We're launching a kit where people punch their own tunes into a card strip and play them by hand. I need the movement for it: a bare, hand-cranked music box movement that plays 30 notes from the strip. Plan on 100,000 a year. Parts and assembly together should stay under €7, because the whole kit sells for €35.

The strip is fixed: 70 mm wide, 0.3 mm card, 30 lanes 2 mm apart and centred, with 2 mm holes. The notes are F3, G3, C4, D4, E4, F4, G4, every semitone from A4 to F6, then G6 and A6, with the highest on the handle side and all within 15 cents. Turning the handle clockwise should draw the strip through, 8 to 13 mm per turn, with less than 5 N on the knob. People tape strips end to end, so a joint 0.7 mm thick has to pass. They'll also crank it backwards, and that mustn't break anything.

It gets screwed to the box's wooden floor from below with four M3 screws, and the floor is the soundboard. You have 80 mm along the strip, 120 mm across it, and 32 mm up to the lid. The handle's shaft should come out 14 to 24 mm above the floor, through an open-topped slot in the 8 mm side wall right beside the movement. The floor is 6 mm thick and the box has no feet, so the knob must clear the table. Keep the movement under 300 g. Someone will lean on the knob, so 20 N downwards mustn't bend the handle. It lives in ordinary rooms and is seen whenever the lid is open, so no rust.

**Design reasoning**

## What the strip and the box settle

The strip fixes 30 lanes at 2 mm, 58 mm from first to last. A hole has a radius of only 1 mm, so whatever reads it must sit accurately in its lane. The hand supplies all the power: 5 N at most, on a handle that has to swing above the table. The load that sizes the handle is the 20 N lean.

I use tuned steel tines. Each is plucked by a four-pointed star wheel that the card itself controls. A point rests against the underside of the card until a hole arrives and it rises in. The hole's trailing edge then drives the wheel on, and the next point lifts the tine and slips off.

## Options weighed

| Question | Chosen | Alternative | Why it loses |
|---|---|---|---|
| Reading holes | Star wheels on the feed roller's shaft | 30 sprung levers | Both ways need 30 springs, but levers also need 30 pivots apart from the feed roller |
| Wheel spacing | Each spacer pressed to its lane by a gauge | Spacers butted end to end | 30 errors of 0.02 mm add up to 0.6 mm; with half a wheel (0.25) and strip play (0.2) that is 1.05 mm, past the hole's edge |
| Drive | Two gear stages | Crank on the roller shaft | 13 mm per turn needs a roller of 13/π = 4.1 mm, thinner than the wheels' hubs |
| | | One gear pair, to the lower roller | With the strip running left to right, seen from the handle, the handle would turn anticlockwise |
| Bass notes | Weighted tines | Plain tines | F3 at 0.265 mm thick would be about 36 mm long, against 27 mm, so the bass end of the comb would reach 8 to 9 mm further back |
| Bearings | Holes punched in the brackets | Pressed bushes | Eight per movement is 800,000 a year, a cost out of the €7 that hand speed doesn't call for |

## Thirty wheels that slip

The lower roller is 31 plastic spacers, 8.3 mm in diameter, on a 4 mm shaft. Each wheel is 0.5 mm thick, measures 11.2 mm over its points and turns freely on a spacer's hub. The spacers have 0.2 mm of room between them, so moulded lengths don't add to the pitch.

The turning shaft must drag each wheel until a point meets the card, yet not pluck a tine by itself. A bowed washer presses each wheel with about 0.25 N. With friction of 0.2 on two faces at about 3 mm, the drag is 0.25 × 0.2 × 3 × 2 = 0.3 N mm. The softest tine, G4, needs about 0.11 N/mm × 0.9 mm × 5 mm = 0.5 N mm.

## Pulling the card past the points

The points stand 1.45 mm above the spacers and come up through the holes, so a plain upper roller would hit them. The pressure roller therefore has six soft rings, 11.4 mm in diameter, that run between and beside the lanes and clear the wheels by 0.27 mm at the points. They pinch the card with an estimated 25 N. Gears of 20 and 28 teeth drive the roller, and its surface speed is within 2% of the spacers' (11.4 × 20/28 = 8.14 against 8.3).

## From hand to roller

The stages are 21:22 and 10:24, so one handle turn feeds π × 8.3 / 2.51 = 10.4 mm. Two meshes keep the handle and lower roller turning the same way. They also put the crank beside the rollers, 16.5 mm above the floor.

The throw is 14.5 mm. With an 8 mm knob, the lowest point is 16.5 + 6 − 14.5 − 4 = 4 mm above the table.

Running backwards with a strip in place, a point would push the A6 tine down about 4 mm instead of lifting it 0.9 mm. At normal lift the root already sees 1.5 × 200,000 × 0.39 × 0.9 / 14.5² ≈ 500 MPa, so it would break. The crank therefore drives its gear through six saw teeth. Turned backwards, the gear rides 0.6 mm up them against a light spring and stands still.

## Comb and card guides

The tines are 1.5 mm wide and 14.5 to 27.3 mm long. The six lowest carry weights, and film dampers that the rising point meets first. The comb is skewed by 0.12° to lift the treble 0.9 mm and the bass 1.15 mm, before play.

The card enters a 70.4 mm channel and slides down a table to a level land just before the rollers. A sprung upper guide presses it there and can rise 1.0 mm for a taped joint.

## Pieces and how they are made

| Piece | Material | Process | What the process asks |
|---|---|---|---|
| Base | Zinc | Die casting; comb seat milled, holes tapped | Draft, and a cored underside; coring saves 4,200 mm² × 1.8 mm × 6.7 g/cm³ ≈ 50 g |
| Brackets, guide frame, strip table | DC01 steel, nickel plated | Progressive die | Flanges that unfold without overlapping |
| Upper guide | 430 stainless | Progressive die | Windows around the bent tongues |
| Comb | 420 stainless | Blanked, milled, slit, hardened, ground to pitch | Straight slits, and tines milled to 0.5 mm so that there is stock to grind |
| Star wheels | 420 stainless, 52 HRC | Stamped, hardened, tumbled | Rounded corners |
| Drag washers, guide spring | 301 spring steel | Stamped; wire formed | Bent further than they sit |
| Ratchet spring | 304 stainless | Coiled | Room between coils |
| Spacers, star gear, middle gear, crank hub | Acetal | Injection moulding | Gates kept off working faces |
| Crank gear, roller gear | PA6 | Injection moulding | Rounded tooth roots; they run on acetal |
| Pressure roller | TPU | Moulded over its shaft | Tapered rings |
| Roller shafts | Free-cutting steel | Turned from bar | Shoulders and chamfers |
| Pinion shaft | C10C steel | Headed and hobbed | Hexagon formed in heading |
| Crank | 23MnB4 steel | Bent, turned, riveted | A soft end |
| Knob, collar | C360 brass, nickel plated | Turned | Simple bores |
| Dampers | PET film | Cut and glued | A flat ledge under the tine |

Screws, the crank's DIN 6799 clip, in stainless steel, and the knob's washer are bought.

## Order of assembly

1. Press the star gear on its shaft, then fit spacers, wheels and washers lane by lane to the gauge. Close the row with the collar.
2. Mould the pressure roller on its shaft and press on its gear.
3. Rivet the knob on the crank. Build the gear train and crank into the drive bracket and fit the clip.
4. Hold both rollers between the brackets and screw the brackets to the base.
5. Screw in the guide frame. Slide in the comb with its dampers, set it to the wheels and screw it down.
6. Fit the table, the upper guide and its wire spring.

## Check against the brief

| Target | Verdict |
|---|---|
| 30 notes, 2 mm lanes, 70 mm strip | Met, with A6 on the handle side; 0.4 mm total side play |
| Within 15 cents | To be tested; every tine is ground to its note, and the weighted six are the least certain |
| Clockwise, 8 to 13 mm per turn | Met, 10.4 mm |
| Under 5 N | To be tested; estimate about 2 N in play |
| 0.7 mm taped joint | Guide met, 1.0 mm of lift; the rollers are to be tested |
| Backward cranking | To be tested; the freewheel is there for it |
| Four M3 screws from below | Met |
| 80 × 120 × 32 mm | Met, 68 × 108 × 27 mm without the handle |
| Shaft at 14 to 24 mm, 8 mm wall | Met, 16.5 mm; 19 mm between base and handle arm |
| Knob clears table | Met by 4 mm, but fingers under the knob will touch, so the box is best played at a table's edge; the buyer is still to be asked if that will do |
| Under 300 g | To be weighed; estimate 245 g |
| 20 N on the knob | To be tested, crank and bracket; the crank sees 20 × 33 / 2.65 = 250 MPa at the front bearing with the load at mid-knob, and about 300 MPa with it at the knob's outer end. The crank's yield strength must be specified above that, and the bracket's foot, which overhangs the base under the crank, worked out |
| No rust | To be tested on the plated pieces. The comb and star wheels are not plated, and bare O1 and spring steel would rust in room air, so both are hardened 420 stainless; the clip is stainless too |
| €7 | Not costed; punched bearings, moulded gears and stamped wheels serve it, but the parts and the assembly of 128 pieces must be priced before release |

These weak spots stay open:

- Nothing protects the tines if someone pulls a strip out backwards. The lower roller needs a backstop, which isn't in the model yet, and a pinch that then holds the card.
- Treble points overlap their tines by 0.3 mm, and by only about 0.2 mm once play is taken up. The tolerance for setting the comb must be worked out from that.
- A lane needs at least π × 8.3 / 4 = 6.5 mm of strip before it can repeat. The buyer must say whether tunes can keep to this.
- A strip with a square leading end sounds all the notes at once, so strips should be cut on the slant, which the buyer hasn't agreed to yet.
- With 5 N on the knob, the acetal reduction wheel sees about 30 N / (3 × 0.5 × 0.35) ≈ 57 MPa, close to its yield and too much for many repeats. It needs a wider face or a stronger material. The thin nylon roller gear also has little margin when damp, and its tooth load must be worked out.

design.py (build123d, millimetres) builds the pieces and their assembly, and ends with product, the parts list, where each made piece names the folder of its shop programs. Its other words: bodies: what moves as one, the first standing still; joins: how the copies of a body hold; joints: a tree, each at 0 in the pose drawn; stops: copies that meet at the end of a range; couples: gears, screws, belts and cables; plucks: bent aside at the tip; springs: their two ends; order: each copy with the way it comes from, and how far; show: about six seconds of the product at work; teeth: the notes of a comb; stands: false if it is held, hung or bolted down; mounted: what a wall, door or bench holds; yearly: how many are made in a year; spec: the ratings, loads, sizes and flows of such a product; turn: leaves its place by turning. Part 1 of 2:

FILE: design.py
"""Hand-cranked 30-note paper-strip music movement. The strip runs toward +x, centred on y = 0."""
from itertools import accumulate
from math import acos, asin, atan, cos, degrees, hypot, pi, radians, sin, sqrt, tan

from build123d import *


def polar(r, angle, centre=(0, 0)):
    return centre[0] + r * cos(radians(angle)), centre[1] + r * sin(radians(angle))


STANDING = (Align.CENTER, Align.CENTER, Align.MIN)

# Strip and tuning
LANE = 2
NOTES = [93, 91, *range(89, 68, -1), 67, 65, 64, 62, 60, 55, 53]  # MIDI, A6 to F3 from the crank side
LANES = [LANE * (k - (len(NOTES) - 1) / 2) for k in range(len(NOTES))]
HERTZ = [440 * 2 ** ((note - 69) / 12) for note in NOTES]
HALF_SPAN = LANE * len(NOTES) / 2
SLITS = [LANE * k - HALF_SPAN for k in range(len(NOTES) + 1)]
CHANNEL = 70.4  # takes the standard 70 mm strip

# Gear train; axes are (x, z)
COARSE, CRANK_TEETH, MIDDLE_TEETH = 0.6, 21, 22
FINE, ROLLER_TEETH = 0.4, 28
FEED_TEETH, FEED_SHIFT = 20, 0.1  # drives the pressure roller; the shift makes up for the play that the nip takes up
MEDIUM, PINION_TEETH, WHEEL_TEETH, SHIFT, WHEEL_SHIFT, WHEEL_W = 0.5, 10, 24, 0.35, 0.15, 3  # the reduction
BACKLASH = 0.1
ROOT_FILLET = 0.35  # radius at the root of every gear tooth, in modules
MIDDLE_ANGLE, CRANK_ANGLE = 138, 184
STAR = (54.5, 11.5)
ROLLER = polar(FINE * (FEED_TEETH + ROLLER_TEETH) / 2, 90, STAR)
MIDDLE = polar(MEDIUM * ((PINION_TEETH + WHEEL_TEETH) / 2 + SHIFT + WHEEL_SHIFT), MIDDLE_ANGLE, STAR)
CRANK = polar(COARSE * (CRANK_TEETH + MIDDLE_TEETH) / 2, CRANK_ANGLE, MIDDLE)
FACE, FEED_W, ROLLER_W, SIDE_GAP = 2, 2.5, 1.5, 0.3  # face widths, and the room between the two stages behind the bracket
FLOAT, SLIP, PLAY = 0.2, 0.2, 0.1  # end float, and the play of moulded and of metal running fits
GRIP, KNURL_GRIP = 0.05, 0.08  # interference of mouldings on a plain shaft, and on a knurl

# Brackets
BRACKET_T, BRACKET_R, BRACKET_TOP, POST_X = 1.2, 0.6, 25.6, 49.8
FRONT_Y, ARM_Y, BACK_Y, FAR_Y = -60.2, -52.2, -43.5, 37.5  # faces toward the knob
REAR_Y = BACK_Y + BRACKET_T
DRIVE_SCREWS, DRIVE_PEG = [(45.7, -56.2), (58.6, -47.5)], (43.7, -46.6)
FAR_PEG, SPARE_PEG = (59, 30.5), (59, -28.2)
FAR_SCREW, FAR_SET = (45, 31), 0.6  # slots in the far bracket set the shafts' end float
PEG_D, SCREW_D, SCREW_HOLE = 2, 2.5, 2.7

# Base
BASE_T, BASE_WALL, PAD_Z, DRAFT = 4, 2.2, 4.2, 1.5
MOUNTS, MOUNT_D = [(9.5, -40.3), (60.3, -56.4), (60.3, 43.6), (9.5, 43.6)], 3  # M3 mounting threads
MOUNT_Z, MOUNT_SINK, SEAT_STOCK = BASE_T + 0.3, 3.4, 0.4
EDGE_X, EXIT_X, NEAR_EDGE, FAR_EDGE, WING_X, WING_Y = 3, 67.6, -39.3, 47.4, 41.5, -60.4
RIM_W, RIM_Z, RIM_ENDS = 2.5, 7, (-32, 35)
RAMPS, RAMP_X, RAMP_W, RAMP_Z = (-13.3, 16.9), 60.7, 2.2, (10.4, 14)
PLAIN_HOLE, PLAIN_D = (54, -56.9), 4
SEAT_CORES = (-24.5, -11, -4, 4, 11, 24.5)

# Shafts and rollers
HEX, STAR_SHAFT_D, GEAR_SEAT_D = 4, 4, 3.5  # the pressure shaft's bar, the star shaft, and its seats for the gear and for the collar
GATE_R = 3.7  # of the star gear
JOURNAL_D, BEARING_D, ROLLER_FLOAT, LEAD_IN, STEP_EDGE = 2.9, 3, 0.1, 0.2, 0.1
SHAFT_Y, SHAFT_L, JOURNAL_L = BACK_Y, FAR_Y + BRACKET_T - BACK_Y, BRACKET_T + ROLLER_FLOAT / 2
PINION_Y = REAR_Y + FLOAT / 2
FEED_Y = PINION_Y + WHEEL_W + SIDE_GAP
STAR_T, STAR_R, STAR_POINTS, STAR_REST = 0.5, 5.6, 4, 172
SPACER_D, SPACER_T, SPACER_GRIP, NOTCH = 8.3, 1.25, 0.1, 0.4
# Each spacer is pressed to its own lane, within 0.02, by a gauge that stands on the shaft's near end. It has room to its
# neighbours, the star gear and the collar, so that no moulded length adds to the pitch
STACK_ROOM = 0.2
HUB_D, RECESS_D, COLLAR_D, COLLAR_L, COLLAR_GRIP = 5.5, 5.8, 6, 2, 0.03
STACK_Y = LANES[0] - STAR_T / 2 - SPACER_T
COLLAR_Y = STACK_Y + LANE * (len(LANES) + 1) + STACK_ROOM
# A bowed washer in each groove presses its wheel with 0.25 N: 0.3 N mm of drag, less than the softest tine takes
DRAG_D, DRAG_BORE, DRAG_T, DRAG_R, DRAG_FREE = 7.8, HUB_D + 0.3, 0.06, 0.3, 9
DRAG_GAP = LANE - SPACER_T - STAR_T
DRAG_BOW = degrees(atan((DRAG_GAP - DRAG_T) / (DRAG_D / 2)))  # of each half, as fitted
RING_D, RING_PITCH, RINGS = 11.4, 12, 6  # the soft rings, 80 Shore A, just press on the spacers, and pinch a card with about 25 N
RING_W = (1.3, 0.8)  # at the axis and at the rim: 0.27 clear of the points on each side
CORE_D, ROLLER_ENDS = 7.4, (-32.5, 31.5)
HEX_Y = FEED_Y + 0.8  # the hexagon starts inside the roller gear's rim, behind a web that carries the front hub
HEX_END, NECK_D = ROLLER_ENDS[1] + 0.5, 3.8  # beyond the roller its shaft is turned round
PIN_D, PIN_HOLE = 2.4, 2.5
PIN_HEX = 2.5  # across the flats that key the middle gear
GEAR_Y = -47.7  # front of the crank gear's and middle gear's teeth
MIDDLE_Y, MIDDLE_END = ARM_Y + BRACKET_T + FLOAT, BACK_Y - FLOAT / 2
MIDDLE_HUB_D, MIDDLE_HUB_L = 4.2, GEAR_Y - MIDDLE_Y

# Crank
ROD_D, ROD_BEND, THROW, THROW_Y, CRANK_POSE = 3, 3, 14.5, -81.5, 236
CRANK_HUB_Y, CRANK_HUB_D = -50.2, 10.5
KNOB_D, KNOB_L, KNOB_Y, KNOB_BORE, KNOB_LAND, KNOB_EDGE = 8, 15, THROW_Y - 3.7, 4.8, 8, 0.6
SPIGOT_D = 2.5  # both ends of the rod are turned down: hub and knob bear on the shoulders
KNOB_SHOULDER, WASHER_Y = KNOB_Y + FLOAT / 2, KNOB_Y - KNOB_LAND - FLOAT / 2
WASHER_D, WASHER_T, STUB_D, HEAD_D, HEAD_H = 4, 0.3, 1.6, 2.4, 0.4  # ISO 7089 washer, riveted on a step
CLIP_D, CLIP_GROOVE, CLIP_T, CLIP_PLAY = 4.5, 1.9, 0.5, 0.05  # DIN 6799 clip behind the bracket
TAIL_Y = REAR_Y + CLIP_T + 1

# Freewheel: saw teeth on the faces of hub and crank gear; cranked backward, the gear rides up them and stands still
RATCHET_TEETH, RATCHET_R, RATCHET_H, RATCHET_LAND, RATCHET_RAMP = 6, (2.9, 4.3), 0.6, 0.3, 2
SLEEVE_D, GEAR_BOSS_D, GEAR_BOSS_L, POCKET_D, POCKET_H = 4.2, 6, 1.2, 8.6, 1
SPRING_D, SPRING_WIRE, SPRING_COILS, SPRING_FREE = 7, 0.35, 2.5, 6  # 0.5 N on the gear
SPRING_Y = GEAR_Y + FACE - POCKET_H
SPRING_L = BACK_Y - SPRING_Y

# Comb
COMB_T, COMB_BACK, SLIT, TINE_STOCK, ROOT_R = 2.4, 11, 0.5, 0.5, 1.5
TIP_X, TINE_Z = STAR[0] - 5.05, STAR[1] + 1.4  # lower edge of the tine tips
COMB_SKEW = 0.12  # degrees: it is set by gauge so that the points lift the treble 0.9 and the bass 1.15, less 0.2 of play
SEAT_Z = TINE_Z + TINE_STOCK - COMB_T
TINE_L, TINE_TAPER = 20.9, 0.22  # from the back to the tip at y = 0, and its growth toward the bass
LEDGE_X, LEDGE_L, LEDGE_H = TIP_X - 2.2, 1.8, 0.4  # under the weighted tines; it carries the damper
WEIGHT_X, WEIGHT_Y, WEIGHT_L, WEIGHT_TAPER = LEDGE_X - LEDGE_L, 18, 2.5, 0.5  # F4 and below are weighted
DAMPER_W, DAMPER_T, DAMPER_X = 1.4, 0.05, (WEIGHT_X + 0.1, TIP_X - 0.2)
DAMPED = [y for y in LANES if y > WEIGHT_Y]
SLIT_END, TUNE_RUN = 0.9, 0.5  # the slits end in the root radius, and the tuning grind runs on into the back
SEAT_BAND = (0.3, COMB_BACK - 1)  # the seat's edges, behind the roots
COMB_SCREW_D, COMB_SCREW_Y, COMB_SCREW_BACK, COMB_HOLE = 3, 18, 5.3, 3.4  # the holes' play sets the tines to the wheels

# Guides
FRAME_T, FRAME_R, FRAME_Z, WALL_TOP = 0.8, 0.5, 6.6, 21.2
ENTRY_X, FLOOR_X, WALL_ENDS = 7, (9, 41), {-1: 45.2, 1: 47.4}
DIMPLE_X, DIMPLE_Z, DIMPLE_D, DIMPLE_H = 13.7, (13.5, 19.3), 2.3, 0.7
ACCESS, ACCESS_D = (12.4, -28.4), 3.8
FRAME_SCREWS, FRAME_RESTS = [ACCESS, (29.5, 30.5)], [(37, -32), (12, 33)]
TABLE_T, TABLE_Z, TABLE_SCREW, TABLE_PAD = 0.5, 16.8, (3.4, 0), 5
SHELF_X, SLOPE, HEAD_HOLE = 22.5, 7, 6.2  # the table slopes from its shelf down to a land before the nip
SCREWS = [*DRIVE_SCREWS, FAR_SCREW, *FRAME_SCREWS, TABLE_SCREW]
GUIDE_T, GUIDE_R, GUIDE_END, GUIDE_PLAY, PASS_X = 0.5, 0.5, 47.8, 0.15, 26.3
TONGUE_X, TONGUE_L, TONGUE_PITCH, TONGUE_ANGLE = 39, 5.3, 20.2, 18
LAND_Z = TABLE_Z - GUIDE_R * (1 - cos(radians(TONGUE_ANGLE))) - TONGUE_L * sin(radians(TONGUE_ANGLE))  # the tongues stand on it
LIFT = DIMPLE_Z[1] - DIMPLE_D / 2 + GUIDE_PLAY - TABLE_Z - GUIDE_T  # the upper guide yields so far to the strip
WIRE_D, WIRE_X, HOOK_X, WIRE_Z, WIRE_BEND, WIRE_SPREAD = 1, 28.7, 39.7, 19.4, 2, 0.09
WIRE_TIP_Y, WIRE_DIP, CATCH_Y, CATCH_TOP = -3.5, 1.3, -0.4, 19.1  # the wire dips from the far wall to the low catch
WIRE_HEEL_Y = 45  # where the spring's loop stands on the base
WIRE_PRELOAD, WIRE_PINCH = 10, 2  # degrees bent further than it sits: on the guide, and between its holes


def root_x(y):
    return TIP_X - TINE_L - TINE_TAPER * y


def weight_length(y):
    return WEIGHT_L + WEIGHT_TAPER * (y - WEIGHT_Y)


def weight_corners(y, front=WEIGHT_X):
    return [(WEIGHT_X - WEIGHT_L, WEIGHT_Y), (front, WEIGHT_Y), (front, y), (WEIGHT_X - weight_length(y), y)]


def comb_band(near, far, half):
    """Corners of a band that lies behind the line of the tine roots."""
    return [(root_x(y) - back, y) for y, back in ((-half, far), (-half, near), (half, near), (half, far))]


COMB_SCREWS = [(root_x(y) - COMB_SCREW_BACK, y) for y in (-COMB_SCREW_Y, COMB_SCREW_Y)]


def below_tine(x, y):
    """Depth of the metal under a tine: back, root radius, weight or ledge."""
    run = x - root_x(y)
    if run < 0 or y > WEIGHT_Y and 0 < WEIGHT_X - x < weight_length(y):
        return TINE_Z - SEAT_Z
    if run < ROOT_R:
        return ROOT_R - sqrt(ROOT_R**2 - (ROOT_R - run) ** 2)
    return LEDGE_H if y > WEIGHT_Y and WEIGHT_X < x < LEDGE_X else 0


def tine_hertz(y, t, dx=0.1):
    """First bending mode of a steel tine, by Stodola's method."""
    n = round((TIP_X - root_x(y)) / dx)
    depths = [t + below_tine(TIP_X - (n - i - 0.5) * dx, y) for i in range(n)]

    def integral(values):
        return [(total - v / 2) * dx for total, v in zip(accumulate(values), values)]

    shape = [1] * n
    for _ in range(4):
        load = [7.75e-9 * depth * w / shape[-1] for depth, w in zip(depths, shape)]
        moment = integral(integral(load[::-1]))[::-1]
        shape = integral(integral([12 * m / (200e3 * depth**3) for depth, m in zip(depths, moment)]))
    return 1 / (2 * pi * sqrt(shape[-1]))


def tuned_thickness(y, hertz, t=0.35):
    for _ in range(10):
        t *= (hertz / tine_hertz(y, t)) ** 0.8
    return round(t, 3)


TINES = [tuned_thickness(y, hertz) for y, hertz in zip(LANES, HERTZ)]  # nominal: each is ground until it sounds its note


def rounded(corners, radius=0.5):
    """A face from corners (x, y) or (x, y, radius)."""
    with BuildSketch() as face:
        with BuildLine():
            FilletPolyline([c[:2] for c in corners], radius=[(*c, radius)[2] for c in corners], close=True)
        make_face()
    return face.sketch if face.face().normal_at().Z > 0 else Sketch([-face.face()])


def tab(width, length, radius):
    return rounded([(-width / 2, 0, 0), (width / 2, 0, 0), (width / 2, length), (-width / 2, length)], radius)


def disc(d):
    with BuildSketch() as face:
        Circle(d / 2)
    return face.sketch


def hexagon(across):
    with BuildSketch() as face:
        RegularPolygon(across / 2, 6, major_radius=False)
    return face.sketch


def bend(start, outward, width, angle, t, r, up=(0, 0, 1)):
    """A bend in sheet, from the middle of its start on the underside; and the underside of the flange that follows."""
    sheet = Plane(start, Vector(outward).cross(Vector(up)), up)
    axis = Axis(sheet.from_local_coords((0, 0, t + r if angle > 0 else -r)), sheet.x_dir * (1 if angle > 0 else -1))
    section = sheet * Pos(0, 0, t / 2) * Rot(90, 0, 0) * Face.make_rect(width, t)
    return Solid.revolve(section, abs(angle), axis), Plane((sheet * Face.make_rect(1, 1)).rotate(axis, abs(angle)))


def upright(y):
    """The plane at y on which x and z are sketched; its normal points to the knob."""
    return Plane.XZ.offset(-y)


def gear(module, teeth, shift=0):
    """Involute outline, 20 degrees, with a tooth on +x."""
    pitch, pressure = module * teeth / 2, radians(20)
    base, root, tip = pitch * cos(pressure), pitch + module * (shift - 1.25), pitch + module * (shift + 1)

    def flank(r, side):
        roll = acos(min(1, base / r))
        half = (module * (pi / 2 + 2 * shift * tan(pressure)) - BACKLASH / 2) / (2 * pitch)
        return polar(r, side * 180 / pi * (half + tan(pressure) - pressure - tan(roll) + roll))

    with BuildSketch() as outline:
        with BuildSketch(mode=Mode.PRIVATE) as tooth:
            with BuildLine():
                low = max(base, root)
                for side in (-1, 1):
                    ThreePointArc(flank(low, side), flank((low + tip) / 2, side), flank(tip, side))
                ThreePointArc(flank(tip, -1), (tip, 0), flank(tip, 1))
                Polyline(flank(low, 1), flank(root - module, 1), flank(root - module, -1), flank(low, -1))
            make_face()
        Circle(root)
        with PolarLocations(0, teeth):
            add(tooth.sketch)
        fillet(outline.vertices().group_by(lambda v: round(hypot(v.X, v.Y), 3))[0], ROOT_FILLET * module)
    return outline.sketch


def meshed(phase, teeth, other, angle):
    """Where a tooth of the gear stands that lies toward angle from a gear with a tooth at phase."""
    return angle + 180 + (180 - (phase - angle) * teeth) / other


def make_base(machined=True):
    """As cast, it has stock on the comb seat, and cored leads for the comb's screws."""
    outline = [(EDGE_X, -33, 3), (6, -41.5, 0), (MOUNTS[0][0], NEAR_EDGE, 0), (WING_X, NEAR_EDGE, 2), (WING_X, WING_Y, 2),
               (63.9, WING_Y, 3.5), (EXIT_X, RIM_ENDS[0], 6), (EXIT_X, 36, 6), (63, FAR_EDGE, 3), (6.5, FAR_EDGE, 3), (EDGE_X, 36, 3)]
    pads = [(MOUNTS, 5.8, MOUNT_Z), ([*DRIVE_SCREWS, FAR_SCREW, FAR_PEG], 6.6, PAD_Z), ([SPARE_PEG], 5.6, PAD_Z),
            ([DRIVE_PEG], 3.4, PAD_Z), ([TABLE_SCREW], 6, TABLE_PAD), ([*FRAME_SCREWS, *FRAME_RESTS], 6, FRAME_Z)]
    with BuildPart() as base:
        with BuildSketch():
            add(rounded(outline))
            with Locations(MOUNTS[0], TABLE_SCREW):
                Circle(3.8)
        extrude(amount=BASE_T, taper=DRAFT)
        fillet(base.edges().group_by(Axis.Z)[-1], 0.4)
        # Comb seat
        with BuildSketch(Plane.XY.offset(BASE_T)):
            add(rounded(comb_band(*SEAT_BAND, HALF_SPAN - 1), 1.5))
        extrude(amount=SEAT_Z - BASE_T + (0 if machined else SEAT_STOCK), taper=DRAFT)
        fillet(base.edges(Select.LAST).group_by(Axis.Z)[0], 0.5)
        # Pads under screws and brackets, and locating pegs
        for places, d, top in pads:
            with BuildSketch(Plane.XY.offset(BASE_T - 0.5)), Locations(places):
                Circle(d / 2)
            extrude(amount=top - BASE_T + 0.5, taper=DRAFT)
        for place, top in ((DRIVE_PEG, 6), (FAR_PEG, 6.5), (SPARE_PEG, 6.5)):
            with Locations((*place, PAD_Z)):
                Cone(PEG_D / 2, PEG_D / 2 - 0.05, top - PAD_Z, align=STANDING)
            fillet(base.edges(Select.LAST).sort_by(Axis.Z)[-1], 0.5)
        # Rim and the ramps that lift the leaving strip over it
        with BuildSketch(Plane.XY.offset(BASE_T - 0.5)), Locations((EXIT_X - RIM_W / 2 - 0.1, sum(RIM_ENDS) / 2)):
            RectangleRounded(RIM_W, RIM_ENDS[1] - RIM_ENDS[0], 1)
        extrude(amount=RIM_Z - BASE_T + 0.5, taper=DRAFT)
        for y in RAMPS:
            with BuildPart():
                with BuildSketch(Plane.XY.offset(BASE_T)), Locations((RAMP_X, y)):
                    RectangleRounded(EXIT_X - RAMP_X - 0.3, RAMP_W, 0.5, align=(Align.MIN, Align.CENTER))
                extrude(amount=RAMP_Z[1], taper=1)
                with BuildSketch(upright(y)):
                    add(rounded([(RAMP_X - 0.1, BASE_T, 0), (EXIT_X, BASE_T, 0), (EXIT_X, RAMP_Z[1], 0),
                                 (EXIT_X - 2, RAMP_Z[1], 1), (RAMP_X - 0.1, RAMP_Z[0], 0)]))
                extrude(amount=RAMP_W, both=True, mode=Mode.INTERSECT)
        # Cored underside with bosses and a rib
        with BuildSketch():
            add(rounded([(6, -35), (45, -35), (45, -51.5), (54, -51.5), (54, -42), (62, -42), (64.5, -30), (64.5, 38.5), (6, 38.5)], 1.5))
        extrude(amount=BASE_T - BASE_WALL, taper=2 * DRAFT, mode=Mode.SUBTRACT)
        fillet(base.edges(Select.LAST).group_by(Axis.Z)[-1], 0.5)
        with BuildSketch(Plane.XY.offset(BASE_T - BASE_WALL)), Locations(*SCREWS, *COMB_SCREWS):
            Circle(3.3)
        extrude(amount=BASE_WALL - BASE_T, taper=2 * DRAFT)
        with BuildSketch(Plane.XY.offset(BASE_T - BASE_WALL)), Locations((35, 0)):
            Rectangle(62, 2)
        extrude(amount=BASE_WALL - BASE_T, taper=2 * DRAFT)
        with Locations([(root_x(y) - sum(SEAT_BAND) / 2, y, BASE_T - BASE_WALL) for y in SEAT_CORES]):
            Cone(2.6, 2.3, SEAT_Z - BASE_T, align=STANDING, mode=Mode.SUBTRACT)
        fillet(base.edges(Select.LAST).group_by(Axis.Z)[-1], 1)
        with Locations(PLAIN_HOLE):
            Cone(PLAIN_D / 2, PLAIN_D / 2 + 0.1, BASE_T, align=STANDING, mode=Mode.SUBTRACT)
        if machined:
            with Locations([(*place, MOUNT_Z) for place in MOUNTS]):
                CounterSinkHole(MOUNT_D / 2, MOUNT_SINK / 2, counter_sink_angle=90)
            for places, d in ((SCREWS, SCREW_D), (COMB_SCREWS, COMB_SCREW_D)):
                with Locations(places):
                    Hole(d / 2)
        else:
            with Locations(COMB_SCREWS):
                Cone(1.15, 0.9, SEAT_Z - 1, align=STANDING, mode=Mode.SUBTRACT)
    return base.part

def make_drive_bracket():
    t, r = BRACKET_T, BRACKET_R
    left, right, front_right, arm_left, arm_right = 31, 61.5, 44, 51, 57
    shoulder, front_top, lobe_x = 20.3, 19.2, 48.6
    foot = PAD_Z + t + r
    back, front, arm = BACK_Y - r, FRONT_Y + t + r, ARM_Y + t + r
    with BuildPart() as bracket:
        with BuildSketch(Plane.XY.offset(PAD_Z)):
            add(rounded([(left, back, 0), (left, front, 0), (front_right, front, 0), (lobe_x, front - 0.6, 2.7), (lobe_x, arm),
                         (arm_left, arm, 0), (arm_right, arm, 0), (right, arm, 2.8), (right, back, 0)]))
            with Locations(DRIVE_SCREWS):
                Circle(SCREW_HOLE / 2, mode=Mode.SUBTRACT)
            with Locations(DRIVE_PEG):
                Circle(PEG_D / 2 + 0.05, mode=Mode.SUBTRACT)
        extrude(amount=t)
        for x0, x1, y, way in ((left, right, back, 1), (left, front_right, front, -1), (arm_left, arm_right, arm, -1)):
            add(bend(((x0 + x1) / 2, y, PAD_Z), (0, way, 0), x1 - x0, 90, t, r)[0])
        # Back wall, which carries all four shafts
        with BuildSketch(upright(REAR_Y)):
            add(rounded([(left, foot, 0), (right, foot, 0), (right, BRACKET_TOP, 2), (POST_X, BRACKET_TOP, 2),
                         (POST_X, shoulder), (left, shoulder, 2)]))
            for centre, d in ((STAR, BEARING_D), (ROLLER, BEARING_D), (MIDDLE, BEARING_D), (CRANK, SPIGOT_D + PLAY)):
                with Locations(centre):
                    Circle(d / 2, mode=Mode.SUBTRACT)
        extrude(amount=t)
        # Front bearing of the crank
        with BuildSketch(upright(FRONT_Y + t)):
            add(rounded([(left, foot, 0), (front_right, foot, 0), (front_right, front_top, 2), (left, front_top, 2)]))
            with Locations(CRANK):
                Circle((ROD_D + PLAY) / 2, mode=Mode.SUBTRACT)
        extrude(amount=t)
        # Leaning arm, the front bearing of the pinion shaft; it is bent to set the end float
        with BuildSketch(upright(ARM_Y + t)):
            eye, lean = 2.5, 128
            add(rounded([(arm_left, foot, 0), (arm_right, foot, 0), (arm_right, 11, 3), (*polar(eye, lean - 90, MIDDLE), 0),
                         (*polar(eye, lean + 90, MIDDLE), 0), (arm_left, 9.6, 2)]))
            with Locations(MIDDLE):
                Circle(eye)
                Circle(PIN_HOLE / 2, mode=Mode.SUBTRACT)
        extrude(amount=t)
    return bracket.part


def make_far_bracket():
    t, r = BRACKET_T, BRACKET_R
    left, right, heel, foot, top = POST_X, 58.3, FAR_Y - r, PAD_Z + t + r, BRACKET_TOP - 0.8
    with BuildPart() as bracket:
        # Foot, with a lobe for the screw and a bay under the last star wheel
        with BuildSketch(Plane.XY.offset(PAD_Z)):
            add(rounded([(left, heel, 0), (left, 35, 1), (42, 35, 2.5), (42, 27.8, 2.5), (49, 27.8, 2), (51, HALF_SPAN, 2),
                         (55.5, HALF_SPAN, 0.5), (56, 27.3, 2.4), (62.5, 27.3, 3.3), (62.5, 33.5, 3.3), (right, 35, 1), (right, heel, 0)]))
            for centre, d in ((FAR_SCREW, SCREW_HOLE), (FAR_PEG, PEG_D + 0.1)):
                with Locations(centre):
                    SlotCenterToCenter(FAR_SET, d, rotation=90, mode=Mode.SUBTRACT)
        extrude(amount=t)
        add(bend(((left + right) / 2, heel, PAD_Z), (0, 1, 0), right - left, 90, t, r)[0])
        with BuildSketch(upright(FAR_Y + t)):
            add(rounded([(left, foot, 0), (right, foot, 0), (right, top, 1.5), (left, top, 1.5)]))
            with Locations(STAR, ROLLER):
                Circle(BEARING_D / 2, mode=Mode.SUBTRACT)
        extrude(amount=t)
    return bracket.part


def make_guide_frame():
    t, r = FRAME_T, FRAME_R
    (x0, x1), half, foot, ear_z = FLOOR_X, CHANNEL / 2 - r, FRAME_Z + t + r, 12
    stop_z = (TABLE_Z - 0.2, TABLE_Z + LIFT + GUIDE_T)
    dimple = Cone(DIMPLE_D / 2, DIMPLE_D / 2 - DIMPLE_H, DIMPLE_H, align=STANDING)
    dimple = fillet(dimple.edges().sort_by(Axis.Z)[-1], r)
    with BuildPart() as frame:
        # Floor, with a window round the comb seat
        with BuildSketch(Plane.XY.offset(FRAME_Z)):
            with Locations(((x0 + x1) / 2, 0)):
                Rectangle(x1 - x0, 2 * half)
            add(rounded(comb_band(SEAT_BAND[0] - 0.5, SEAT_BAND[1] + 0.5, HALF_SPAN - 0.5), 1.5), mode=Mode.SUBTRACT)
            with Locations(FRAME_SCREWS):
                Circle(SCREW_HOLE / 2, mode=Mode.SUBTRACT)
        extrude(amount=t)
        for side, end in WALL_ENDS.items():
            inside = side * CHANNEL / 2
            add(bend(((x0 + x1) / 2, side * half, FRAME_Z), (0, side, 0), x1 - x0, 90, t, r)[0])
            with BuildSketch(upright(inside)):
                add(rounded([(x0, foot, 0), (x1, foot, 0), (x1, foot + 1.5), (end, foot + 1.5), (end, WALL_TOP), (ENTRY_X, WALL_TOP, 0),
                             (ENTRY_X, ear_z, 0), (x0, ear_z, 1)]))
            extrude(amount=t, dir=(0, side, 0))
            # Flared entry ear
            corner, ear = bend((ENTRY_X, inside, (ear_z + WALL_TOP) / 2), (-1, 0, 0), WALL_TOP - ear_z, 25, t, r, (0, side, 0))
            add(corner)
            with BuildSketch(ear):
                add(tab(WALL_TOP - ear_z, 5, 0.5))
            extrude(amount=t)
            # Tab that takes the card's drag on the upper guide; the card passes under it
            corner, stop = bend((end, inside, sum(stop_z) / 2), (1, 0, 0), stop_z[1] - stop_z[0], -90, t, r, (0, side, 0))
            add(corner)
            with BuildSketch(stop):
                add(tab(stop_z[1] - stop_z[0], 1.2, 0.5))
            extrude(amount=t)
            # Dimples: the upper one stops the upper guide, the lower one stands just under the table's tab
            for y, mode in ((inside, Mode.ADD), (inside + side * t, Mode.SUBTRACT)):
                with Locations([Plane((DIMPLE_X, y, z), z_dir=(0, -side, 0)) for z in DIMPLE_Z]):
                    add(dimple, mode=mode)
        # Holes for the wire spring, spread so that its legs grip them
        with BuildSketch(Plane.XZ), Locations((WIRE_X - WIRE_SPREAD, WIRE_Z), (HOOK_X + WIRE_SPREAD, WIRE_Z)):
            Circle(WIRE_D / 2 + 0.05)
        extrude(amount=-CHANNEL, mode=Mode.SUBTRACT)
    return frame.part


def make_strip_table():
    t, r, nose, under = TABLE_T, 0.3, 1.2, TABLE_Z - TABLE_T
    x0, leg_w, tab_w, clear = ENTRY_X + t + nose, 8, 4, 0.25
    half, wide = (CHANNEL / 2 - gap - t - r for gap in (DIMPLE_H + clear, 0.2))
    run = (TABLE_Z - LAND_Z - (t + 2 * r) * (1 - cos(radians(SLOPE)))) / sin(radians(SLOPE))
    with BuildPart() as table:
        # Shelf, on which the upper guide lies
        with BuildSketch(Plane.XY.offset(under)):
            with Locations(((x0 + SHELF_X) / 2, 0)):
                Rectangle(SHELF_X - x0, 2 * half)
            with Locations((DIMPLE_X, 0)):
                Rectangle(tab_w, 2 * wide)
            with Locations(ACCESS):
                Circle(ACCESS_D / 2, mode=Mode.SUBTRACT)
        extrude(amount=t)
        # Slope, with a hole round the head of the treble comb screw
        corner, slope = bend((SHELF_X, 0, under), (1, 0, 0), 2 * half, -SLOPE, t, r)
        add(corner)
        with BuildSketch(slope):
            add(tab(2 * half, run, 0))
            with Locations((-COMB_SCREWS[0][1], COMB_SCREWS[0][0] - SHELF_X)):
                Circle(HEAD_HOLE / 2, mode=Mode.SUBTRACT)
        extrude(amount=t)
        # Land, which leads the strip level into the nip
        corner, land = bend(slope.from_local_coords((0, run, 0)), slope.y_dir, 2 * half, SLOPE, t, r, slope.z_dir)
        add(corner)
        with BuildSketch(land):
            add(tab(2 * half, GUIDE_END - land.origin.X, 1))
        extrude(amount=t)
        # Tabs that centre it, just above the lower dimples, and legs that stand on the frame's floor
        for x, y, top, bottom in ((DIMPLE_X, wide, under, DIMPLE_Z[0] + DIMPLE_D / 2 + clear),
                                  (FLOOR_X[1] - tab_w / 2, half, LAND_Z - t, FRAME_Z + FRAME_T)):
            for side in (-1, 1):
                corner, skirt = bend((x, side * y, top), (0, side, 0), tab_w, -90, t, r)
                add(corner)
                with BuildSketch(skirt):
                    add(tab(tab_w, top - r - bottom, 0.3))
                extrude(amount=t)
        # Rounded nose, leg and foot
        corner, apron = bend((x0, 0, under), (-1, 0, 0), 2 * half, -90, t, nose)
        add(corner)
        leg = under - nose - TABLE_PAD - t - r
        with BuildSketch(apron):
            add(tab(2 * half, 2, 1))
            add(tab(leg_w, leg, 0))
        extrude(amount=t)
        corner, foot = bend(apron.from_local_coords((0, leg, 0)), (0, 0, -1), leg_w, 90, t, r, (-1, 0, 0))
        add(corner)
        with BuildSketch(foot):
            add(tab(leg_w, 6, 2.5))
            with Locations((0, ENTRY_X - r - TABLE_SCREW[0])):
                Circle(SCREW_HOLE / 2, mode=Mode.SUBTRACT)
        extrude(amount=t)
    return table.part


def make_upper_guide():
    t, r, half = GUIDE_T, GUIDE_R, CHANNEL / 2 - GUIDE_PLAY
    tongue_w, window_w, window_l, relief = 5.6, 7.7, 7.9, 1.2
    catch_w, catch_window, catch_relief, vee_angle = 4.4, (6.5, 4), 0.3, 30
    notch = FRAME_T + 0.2
    with BuildPart() as guide:
        with BuildSketch(Plane.XY.offset(TABLE_Z)):
            add(rounded([(ENTRY_X, -half, 0), (GUIDE_END, -half), (GUIDE_END, half), (ENTRY_X, half, 0)], 0.4))
            with Locations((WALL_ENDS[-1] + FRAME_R + FRAME_T / 2, -half)):
                SlotCenterToCenter(3.6, notch, rotation=90, mode=Mode.SUBTRACT)
            with Locations([(PASS_X, side * (half + 0.8)) for side in (-1, 1)]):  # these pass the dimples as it is put in
                Circle(1.5, mode=Mode.SUBTRACT)
            with Locations(ACCESS):
                Circle(ACCESS_D / 2, mode=Mode.SUBTRACT)
            with Locations([(TONGUE_X - relief, k * TONGUE_PITCH) for k in (-1, 0, 1)]):
                add(rounded([(0, -window_w / 2, 0.5), (window_l, -window_w / 2), (window_l, window_w / 2), (0, window_w / 2, 0.5)], 1.3),
                    mode=Mode.SUBTRACT)
                Rectangle(relief, tongue_w, align=(Align.MIN, Align.CENTER))
            with Locations((WIRE_X, CATCH_Y - catch_relief)):
                RectangleRounded(*catch_window, 0.25, align=(Align.CENTER, Align.MIN), mode=Mode.SUBTRACT)
                Rectangle(catch_w, catch_relief, align=(Align.CENTER, Align.MIN))
        extrude(amount=t)
        # Entry lip
        corner, lip = bend((ENTRY_X, 0, TABLE_Z), (-1, 0, 0), 2 * half, 38, t, r)
        add(corner)
        with BuildSketch(lip):
            add(tab(2 * half, 5.7, 2.5))
        extrude(amount=t)
        # Tongues that press the strip down on the table's land
        for k in (-1, 0, 1):
            corner, tongue = bend((TONGUE_X, k * TONGUE_PITCH, TABLE_Z), (1, 0, 0), tongue_w, -TONGUE_ANGLE, t, r)
            add(corner)
            with BuildSketch(tongue):
                add(tab(tongue_w, TONGUE_L, 1.2))
            extrude(amount=t)
        # Low catch, with a wide vee for the wire spring
        corner, catch = bend((WIRE_X, CATCH_Y, TABLE_Z), (0, 1, 0), catch_w, 90, t, r)
        add(corner)
        vee = wire_z(CATCH_Y + r) - WIRE_D / 2 / cos(radians(vee_angle)) - catch.origin.Z
        with BuildSketch(catch):
            add(tab(catch_w, CATCH_TOP - catch.origin.Z, 0.4))
            add(rounded([(0, vee), (*polar(catch_w, vee_angle, (0, vee)), 0), (*polar(catch_w, 180 - vee_angle, (0, vee)), 0)], WIRE_D / 2),
                mode=Mode.SUBTRACT)
        extrude(amount=t)
    return guide.part


def wire_z(y):
    return WIRE_Z - ((CHANNEL + FRAME_T) / 2 - y) * tan(radians(WIRE_DIP))


def spring_path():
    """From the tip through the far wall, round a loop that stands on the base, and back in as a hook."""
    wall, heel = CHANNEL / 2 + FRAME_T, (WIRE_HEEL_Y, BASE_T + WIRE_D / 2)
    return [*((WIRE_X, y, wire_z(y)) for y in (WIRE_TIP_Y, wall + 1.5)), (WIRE_X, *heel),
            (HOOK_X, *heel), (HOOK_X, wall + 1.5, WIRE_Z), (HOOK_X, wall - 3, WIRE_Z)]


def make_guide_spring():
    with BuildPart() as spring:
        with BuildLine():
            path = FilletPolyline(spring_path(), radius=WIRE_BEND)
        with BuildSketch(Plane(path @ 0, z_dir=path % 0)):
            Circle(WIRE_D / 2)
        sweep()
    return spring.part


def make_comb_blank(tip=TIP_X):
    h = HALF_SPAN + SLIT / 2
    with BuildPart() as blank:
        with BuildSketch(Plane.XY.offset(SEAT_Z)):
            add(rounded([(root_x(-h) - COMB_BACK, -h), (tip, -h, 0), (tip, h, 0), (root_x(h) - COMB_BACK, h)], 1.5))
            with Locations(COMB_SCREWS):
                Circle(COMB_HOLE / 2, mode=Mode.SUBTRACT)
        extrude(amount=COMB_T)
    return blank.part


def make_comb():
    h = HALF_SPAN + LANE
    with BuildPart() as comb:
        add(make_comb_blank())
        # The underside is cut away to the tines, all but the root radius and the bass weights with their ledge
        with BuildPart(mode=Mode.SUBTRACT) as relief:
            with BuildSketch(Plane.XY.offset(SEAT_Z)):
                Polygon((root_x(-h), -h), (TIP_X, -h), (TIP_X, h), (root_x(h), h), align=None)
            extrude(amount=TINE_Z - SEAT_Z)
            fillet(relief.edges().group_by(Axis.Z)[-1].sort_by(Axis.X)[0], ROOT_R)
            for front, depth in ((WEIGHT_X, TINE_Z - SEAT_Z), (LEDGE_X, LEDGE_H)):
                with BuildSketch(Plane.XY.offset(TINE_Z)):
                    Polygon(*weight_corners(h, front), align=None)
                extrude(amount=-depth, mode=Mode.SUBTRACT)
        with BuildSketch(Plane.XY.offset(SEAT_Z)):
            with Locations([(root_x(y) + SLIT_END, y) for y in SLITS]):
                Rectangle(2 * TINE_L, SLIT, align=(Align.MIN, Align.CENTER))
        extrude(amount=COMB_T, mode=Mode.SUBTRACT)
        # Each tine is ground from above to its note
        for y, t in zip(LANES, TINES):
            with Locations((root_x(y) - TUNE_RUN, y, TINE_Z + t)):
                Box(2 * TINE_L, LANE, TINE_STOCK, align=(Align.MIN, Align.CENTER, Align.MIN), mode=Mode.SUBTRACT)
    return comb.part


def make_damper():
    """Film that the rising point meets first, and presses against the ringing tine."""
    with BuildPart() as damper:
        with BuildSketch():
            RectangleRounded(DAMPER_X[1] - DAMPER_X[0], DAMPER_W, 0.2, align=(Align.MIN, Align.CENTER))
        extrude(amount=DAMPER_T)
    return damper.part


# Round pieces lie along their own z, which points away from the knob (+y), from z = 0.

def make_star_wheel():
    with BuildPart() as wheel:
        with BuildSketch() as star:
            Circle(SPACER_D / 2 - 0.2)
            with PolarLocations(0, STAR_POINTS):
                add(rounded([(3, -0.3, 0), (2.8, -1.7, 0), (STAR_R - 0.05, -0.6, 0.3), (STAR_R + 0.05, 0, 0.25)]))
            fillet(star.vertices().filter_by(lambda v: hypot(v.X, v.Y) < SPACER_D / 2), 0.4)
            Circle((HUB_D + SLIP) / 2, mode=Mode.SUBTRACT)
        extrude(amount=STAR_T)
    return wheel.part


def make_spacer():
    """The gauge presses on the face that the wheel runs on. The hub carries the wheel, and ends free in the next spacer's recess."""
    with BuildPart() as spacer:
        with BuildSketch():
            Circle(SPACER_D / 2)
            with Locations((SPACER_D / 2, 0)):
                Rectangle(2 * NOTCH, 1.4, mode=Mode.SUBTRACT)  # notch in the rim, which hides the gate
        extrude(amount=SPACER_T)
        Cylinder(HUB_D / 2, LANE, align=STANDING)
        Cylinder(RECESS_D / 2, STACK_ROOM, align=STANDING, mode=Mode.SUBTRACT)
        Hole((STAR_SHAFT_D - SPACER_GRIP) / 2)
    return spacer.part


def make_collar():
    with BuildPart() as collar:
        add(make_ring(COLLAR_D, GEAR_SEAT_D - COLLAR_GRIP, COLLAR_L))
        chamfer(collar.edges().filter_by(GeomType.CIRCLE).group_by(SortBy.RADIUS)[-1].sort_by(Axis.Z)[0], LEAD_IN)
    return collar.part


def make_drag_spring():
    """Its ridge bears on the star wheel, and its two wings on the next spacer."""
    rise = DRAG_D * tan(radians(DRAG_BOW))
    with BuildPart() as spring:
        with BuildSketch(Plane.YZ):
            with BuildLine():
                for z, r in ((0, DRAG_R + DRAG_T), (DRAG_T / cos(radians(DRAG_BOW)), DRAG_R)):
                    FilletPolyline((-DRAG_D, z + rise), (0, z), (DRAG_D, z + rise), radius=r)
                for y in (-DRAG_D, DRAG_D):
                    Line((y, rise), (y, rise + z))
            make_face()
        extrude(amount=DRAG_D, both=True)
        with BuildSketch():
            Circle(DRAG_D / 2)
            Circle(DRAG_BORE / 2, mode=Mode.SUBTRACT)
        extrude(amount=LANE, mode=Mode.INTERSECT)
    return spring.part


def make_journals():
    with BuildPart() as shaft:
        Cylinder(JOURNAL_D / 2, SHAFT_L, align=STANDING)
        chamfer(shaft.edges().filter_by(GeomType.CIRCLE), LEAD_IN)
    return shaft.part


def make_pressure_shaft():
    with BuildPart() as shaft:
        add(make_journals())
        with BuildSketch(Plane.XY.offset(HEX_Y - SHAFT_Y)):
            add(hexagon(HEX))
        extrude(amount=HEX_END - HEX_Y)
        with Locations((0, 0, HEX_END - SHAFT_Y)):
            Cylinder(NECK_D / 2, SHAFT_Y + SHAFT_L - JOURNAL_L - HEX_END, align=STANDING)
    return shaft.part


def make_star_shaft():
    with BuildPart() as shaft:
        add(make_journals())
        for d, start, end in ((GEAR_SEAT_D, JOURNAL_L, SHAFT_L - JOURNAL_L), (STAR_SHAFT_D, FEED_Y + FEED_W - SHAFT_Y, COLLAR_Y - SHAFT_Y)):
            with BuildPart() as step, Locations((0, 0, start)):
                Cylinder(d / 2, end - start, align=STANDING)
                chamfer(step.edges().filter_by(GeomType.CIRCLE), STEP_EDGE)
    return shaft.part


def make_pressure_roller():
    (start, end), (inner, outer) = ROLLER_ENDS, (w / 2 for w in RING_W)
    with BuildPart() as roller:
        with BuildSketch(Plane.XZ):
            add(rounded([(0, 0, 0), (CORE_D / 2, 0.1), (CORE_D / 2, end - start - 0.1), (0, end - start, 0)], 0.4))
            with Locations([(0, RING_PITCH * (k - (RINGS - 1) / 2) - start) for k in range(RINGS)]):
                add(rounded([(0, -inner, 0), (RING_D / 2, -outer), (RING_D / 2, outer), (0, inner, 0)], 0.15))
        revolve(axis=Axis.Z)
        with BuildSketch():
            add(hexagon(HEX))
        extrude(amount=end - start, mode=Mode.SUBTRACT)
        with Locations([(0, CORE_D / 2 + 0.7, RING_PITCH * (k - RINGS / 2) - start) for k in range(1, RINGS)]):
            Sphere(1, mode=Mode.SUBTRACT)  # ejector marks
    return roller.part


def stepped_gear(steps, bore):
    """A moulded gear from (outline, length) steps, and the section of its bore."""
    with BuildPart() as wheel:
        for (outline, length), top in zip(steps, accumulate(length for _, length in steps)):
            with BuildSketch(Plane.XY.offset(top - length)):
                add(outline)
                add(bore, mode=Mode.SUBTRACT)
            extrude(amount=length)
    return wheel.part


def make_star_gear():
    """The wheel that the pinion drives, the gear that drives the pressure roller, and a hub that ends just short of the first spacer."""
    wide = WHEEL_W + SIDE_GAP + FEED_W
    hub = STACK_Y - STACK_ROOM - PINION_Y - wide
    with BuildPart() as wheel:
        add(stepped_gear([(gear(MEDIUM, WHEEL_TEETH, WHEEL_SHIFT), WHEEL_W), (gear(FINE, FEED_TEETH, FEED_SHIFT), wide - WHEEL_W)],
                         disc(GEAR_SEAT_D - KNURL_GRIP)))
        with Locations((0, 0, wide)):
            Cone(3.5, 3.4, hub, align=STANDING)
            Cone((STAR_SHAFT_D + SLIP) / 2, (STAR_SHAFT_D + SLIP) / 2 + 0.1, hub, align=STANDING, mode=Mode.SUBTRACT)
        with Locations((0, GATE_R)):  # well for the gate
            Cone(1, 0.8, NOTCH, align=STANDING, mode=Mode.SUBTRACT)
    return wheel.part

def make_roller_gear():
    """A thin rim, shut in between the bracket and the end of the hexagon. The front hub centres it on the journal."""
    front, back = FEED_Y - SHAFT_Y - JOURNAL_L, 2  # hubs
    with BuildPart() as wheel:
        add(stepped_gear([(disc(4.5), front), (gear(FINE, ROLLER_TEETH), ROLLER_W), (disc(6.4), back)], disc(JOURNAL_D - GRIP)))
        with BuildSketch(Plane.XY.offset(HEX_Y - SHAFT_Y - JOURNAL_L)):
            add(hexagon(HEX - GRIP))
        extrude(amount=ROLLER_W + back, mode=Mode.SUBTRACT)
    return wheel.part


def make_middle_gear():
    return stepped_gear([(disc(MIDDLE_HUB_D), MIDDLE_HUB_L), (gear(COARSE, MIDDLE_TEETH), FACE),
                         (disc(MIDDLE_HUB_D), MIDDLE_END - GEAR_Y - FACE)], hexagon(PIN_HEX - GRIP))


def saw_tooth():
    """It stands on z = 0, and its steep face looks the way that the crank plays."""
    with BuildPart() as tooth:
        with BuildSketch(Plane.YZ):
            Polygon((0, 0), (0, RATCHET_H), (-RATCHET_LAND, RATCHET_H), (-RATCHET_LAND - RATCHET_RAMP, 0), align=None)
        extrude(amount=RATCHET_R[1], dir=(1, 0, 0))
        add(make_ring(2 * RATCHET_R[1], 2 * RATCHET_R[0], RATCHET_H), mode=Mode.INTERSECT)
    return tooth.part


def make_crank_hub():
    """Pressed on the crank's knurl, up to the shoulder. Its skirt covers the ratchet, and the gear runs on its sleeve."""
    floor = GEAR_Y - RATCHET_H - CRANK_HUB_Y
    with BuildPart() as hub:
        Cylinder(CRANK_HUB_D / 2, floor + RATCHET_H - FLOAT / 2, align=STANDING)
        fillet(hub.edges().sort_by(Axis.Z)[0], 0.4)
        with Locations((0, 0, floor)):
            Cylinder(RATCHET_R[1] + SLIP, RATCHET_H, align=STANDING, mode=Mode.SUBTRACT)
            Cylinder(SLEEVE_D / 2, BACK_Y - FLOAT - GEAR_Y + RATCHET_H, align=STANDING)
            with PolarLocations(0, RATCHET_TEETH):
                add(saw_tooth())
        Hole((SPIGOT_D - KNURL_GRIP) / 2)
    return hub.part


def make_crank_gear():
    """It runs and slides on the hub's sleeve, and only the saw teeth drive it."""
    with BuildPart() as wheel:
        add(stepped_gear([(gear(COARSE, CRANK_TEETH), FACE), (disc(GEAR_BOSS_D), GEAR_BOSS_L)], disc(SLEEVE_D + SLIP)))
        with PolarLocations(0, RATCHET_TEETH):
            add(saw_tooth(), rotation=(180, 0, 0))
        with BuildSketch(Plane.XY.offset(FACE)):  # seat of the spring
            Circle(POCKET_D / 2)
            Circle(GEAR_BOSS_D / 2, mode=Mode.SUBTRACT)
        extrude(amount=-POCKET_H, mode=Mode.SUBTRACT)
    return wheel.part


def make_pinion_shaft():
    """Its rear journal is wider than the hexagon, which so passes the bearing freely."""
    with BuildPart() as shaft:
        Cylinder(PIN_D / 2, MIDDLE_END - ARM_Y, align=STANDING)
        chamfer(shaft.edges().sort_by(Axis.Z)[0], LEAD_IN)
        with BuildSketch(Plane.XY.offset(MIDDLE_Y - ARM_Y)):
            add(hexagon(PIN_HEX))
        extrude(amount=MIDDLE_END - MIDDLE_Y)
        with Locations((0, 0, MIDDLE_END - ARM_Y)):
            Cylinder(JOURNAL_D / 2, PINION_Y - MIDDLE_END, align=STANDING)
        with BuildSketch(Plane.XY.offset(PINION_Y - ARM_Y)):
            add(gear(MEDIUM, PINION_TEETH, SHIFT))
        extrude(amount=WHEEL_W)
    return shaft.part


def make_crank(staked=True):
    """Its own z is the product's y. Before riveting, the head's metal stands on as part of the stub."""
    d, h = (HEAD_D, HEAD_H) if staked else (STUB_D, HEAD_H * (HEAD_D / STUB_D) ** 2)
    with BuildPart() as crank:
        with BuildLine():
            FilletPolyline((0, 0, CRANK_HUB_Y), (0, 0, THROW_Y), (THROW, 0, THROW_Y), (THROW, 0, KNOB_SHOULDER), radius=ROD_BEND)
        with BuildSketch(Plane.XY.offset(CRANK_HUB_Y)):
            Circle(ROD_D / 2)
        sweep()
        # Tail: knurled seat of the hub, rear journal and groove for the clip
        with Locations((0, 0, CRANK_HUB_Y)):
            Cylinder(SPIGOT_D / 2, TAIL_Y - CRANK_HUB_Y, align=STANDING)
        chamfer(crank.edges().sort_by(Axis.Z)[-1], LEAD_IN)
        with BuildSketch(Plane.XY.offset(REAR_Y - CLIP_PLAY)):
            Circle(ROD_D / 2)
            Circle(CLIP_GROOVE / 2, mode=Mode.SUBTRACT)
        extrude(amount=CLIP_T + CLIP_PLAY, mode=Mode.SUBTRACT)
        # The knob's journal, the stub for the washer, and its head
        for size, top, length in ((SPIGOT_D, KNOB_SHOULDER, KNOB_LAND + FLOAT), (STUB_D, WASHER_Y, WASHER_T), (d, WASHER_Y - WASHER_T, h)):
            with Locations((THROW, 0, top - length)):
                Cylinder(size / 2, length, align=STANDING)
    return crank.part


def make_knob():
    with BuildPart() as knob:
        with BuildSketch():
            Circle(KNOB_D / 2)
        extrude(amount=KNOB_L)
        fillet(knob.edges().filter_by(GeomType.CIRCLE), KNOB_EDGE)
        with Locations(Plane.XY.rotated((180, 0, 0))):
            CounterBoreHole((SPIGOT_D + PLAY) / 2, KNOB_BORE / 2, KNOB_L - KNOB_LAND)
    return knob.part


def make_ring(outer, inner, length):
    with BuildPart() as ring:
        with BuildSketch():
            Circle(outer / 2)
            Circle(inner / 2, mode=Mode.SUBTRACT)
        extrude(amount=length)
    return ring.part


def make_ratchet_spring():
    return make_ring(SPRING_D, SPRING_D - 2 * SPRING_WIRE, SPRING_L)


def make_clip():
    with BuildPart() as clip:
        add(make_ring(CLIP_D, CLIP_GROOVE, CLIP_T))
        with BuildSketch():
            Polygon((0, -0.8), (CLIP_D / 2, -0.95), (CLIP_D / 2, 0.95), (0, 0.8), align=None)
        extrude(amount=CLIP_T, mode=Mode.SUBTRACT)
    return clip.part


def make_screw(d, length, head_d, head_h):
    with BuildPart() as screw:
        with BuildSketch(Plane.XZ):
            add(rounded([(0, -length, 0), (0.38 * d, -length, 0), (d / 2, 0.12 * d - length, 0), (d / 2, 0, 0), (head_d / 2, 0, 0),
                         (head_d / 2, head_h, 0.55 * head_h), (0, head_h, 0)]))
        revolve(axis=Axis.Z)
        for angle in (0, 90):
            with BuildSketch(Plane.XY.offset(head_h)):
                Rectangle(d + 0.2, 0.25 * d, rotation=angle)
            extrude(amount=-0.6 * head_h, taper=8, mode=Mode.SUBTRACT)
    return screw.part


def on(axis, y, turn=0):
    """The place of a round piece on an axis; turn is anticlockwise from +x, seen from the knob."""
    return Pos(axis[0], y, axis[1]) * Rot(-90, 0, -turn)


MIDDLE_TURN = meshed(CRANK_POSE, CRANK_TEETH, MIDDLE_TEETH, CRANK_ANGLE - 180)
PINION_TURN = MIDDLE_TURN
STAR_TURN = meshed(PINION_TURN, PINION_TEETH, WHEEL_TEETH, MIDDLE_ANGLE - 180)
ROLLER_TURN = meshed(STAR_TURN, FEED_TEETH, ROLLER_TEETH, 90)
KNOB = polar(THROW, CRANK_POSE, CRANK)
COMB_SET = Pos(TIP_X, 0) * Rot(0, 0, -COMB_SKEW) * Pos(-TIP_X, 0)

if __name__ == "__main__":
    star_wheel, spacer, drag_spring, damper = make_star_wheel(), make_spacer(), make_drag_spring(), make_damper()
    screw, comb_screw = make_screw(SCREW_D, 5, 5, 2.1), make_screw(COMB_SCREW_D, 10, 5.6, 2.4)
    assembly = Compound(children=[
        Location() * make_base(),  # Base-1
        Location() * make_drive_bracket(),  # Drive bracket-1
        Location() * make_far_bracket(),  # Far bracket-1
        Location() * make_guide_frame(),  # Guide frame-1
        Location() * make_strip_table(),  # Strip table-1
        Location() * make_upper_guide(),  # Upper guide-1
        Location() * make_guide_spring(),  # Guide spring-1
        COMB_SET * make_comb(),  # Comb-1
        *[COMB_SET * Pos(DAMPER_X[0], y, TINE_Z - LEDGE_H - DAMPER_T) * damper for y in DAMPED],  # Damper
        on(CRANK, 0, CRANK_POSE) * make_crank(),  # Crank-1
        on(CRANK, CRANK_HUB_Y, CRANK_POSE) * make_crank_hub(),  # Crank hub-1
        on(CRANK, GEAR_Y, CRANK_POSE) * make_crank_gear(),  # Crank gear-1
        on(CRANK, SPRING_Y) * make_ratchet_spring(),  # Ratchet spring-1
        on(CRANK, REAR_Y) * make_clip(),  # Clip-1
        on(KNOB, KNOB_Y - KNOB_L) * make_knob(),  # Knob-1
        on(KNOB, WASHER_Y - WASHER_T) * make_ring(WASHER_D, STUB_D + PLAY, WASHER_T),  # Washer-1
        on(MIDDLE, MIDDLE_Y, MIDDLE_TURN) * make_middle_gear(),  # Middle gear-1
        on(MIDDLE, ARM_Y, PINION_TURN) * make_pinion_shaft(),  # Pinion shaft-1
        on(STAR, SHAFT_Y, STAR_TURN) * make_star_shaft(),  # Star shaft-1
        on(STAR, PINION_Y, STAR_TURN) * make_star_gear(),  # Star gear-1
        *[on(STAR, STACK_Y + LANE * k, 137 * k) * spacer for k in range(len(LANES) + 1)],  # Spacer
        *[on(STAR, y - STAR_T / 2, STAR_REST) * star_wheel for y in LANES],  # Star wheel
        *[on(STAR, y + STAR_T / 2) * drag_spring for y in LANES],  # Drag spring
        on(STAR, COLLAR_Y) * make_collar(),  # Collar-1
        on(ROLLER, SHAFT_Y, ROLLER_TURN) * make_pressure_shaft(),  # Pressure shaft-1
        on(ROLLER, ROLLER_ENDS[0], ROLLER_TURN - 120) * make_pressure_roller(),  # Pressure roller-1
        on(ROLLER, SHAFT_Y + JOURNAL_L, ROLLER_TURN) * make_roller_gear(),  # Roller gear-1
        *[Pos(*place, PAD_Z + BRACKET_T) * screw for place in (*DRIVE_SCREWS, FAR_SCREW)],  # Screw
        *[Pos(*place, FRAME_Z + FRAME_T) * screw for place in FRAME_SCREWS],  # Screw
        Pos(*TABLE_SCREW, TABLE_PAD + TABLE_T) * screw,  # Screw-6
        *[Pos(*place, SEAT_Z + COMB_T) * comb_screw for place in COMB_SCREWS],  # Comb screw
    ])

WHEELS = [f"Star wheel-{k + 1}" for k in range(len(LANES))]
SPACERS = [f"Spacer-{k + 1}" for k in range(len(LANES) + 1)]
DRAGS = [f"Drag spring-{k + 1}" for k in range(len(LANES))]
DAMPERS = [f"Damper-{k + 1}" for k in range(len(DAMPED))]
TURN = 360 * MIDDLE_TEETH / CRANK_TEETH * WHEEL_TEETH / PINION_TEETH  # crank degrees to a turn of the star shaft
TILT = 1.3  # the upper guide is let down nose up, with its notches at the dimples, and slides forward over the tab
TUNE = [None, None, 84, 84, 91, 91, 93, 93, 91, 89, 88]  # after the strip's slanted leading end
HELD = 180 - degrees(asin(SPACER_D / 2 / STAR_R))  # where a point stands against the card


def made(material, finish, **more):
    return {"material": material, "finish": finish, **more}


def hinge(name, axis, y=0, carrier="frame", **more):
    return {"name": name, "type": "hinge", "on": carrier, "moves": name, "at": [axis[0], y, axis[1]], "axis": [0, 1, 0], **more}


def put(copies, way, travel=30):
    return {"put": copies if isinstance(copies, list) else [copies], "from": way, "travel": travel}


def beat(n):
    """The strip's slanted end turns one wheel after another past its tine, until the next point meets the card.
    From there the card holds it, but for a quarter turn at each hole of its lane."""
    quarter, taken = 360 / STAR_POINTS, len(NOTES) * (n + 1) / TUNE.count(None)
    shaft = quarter * (n + 1)
    slip = {f"wheel {k + 1}": (STAR_REST - HELD) * (k < taken) + quarter * TUNE[:n + 1].count(note) - shaft for k, note in enumerate(NOTES)}
    return {"move": {"crank": shaft * TURN / 360, **slip}, "seconds": 0.6, "steady": True}


UP, DOWN, NEAR, FAR, ENTRY = [0, 0, 1], [0, 0, -1], [0, -1, 0], [0, 1, 0], [-1, 0, 0]
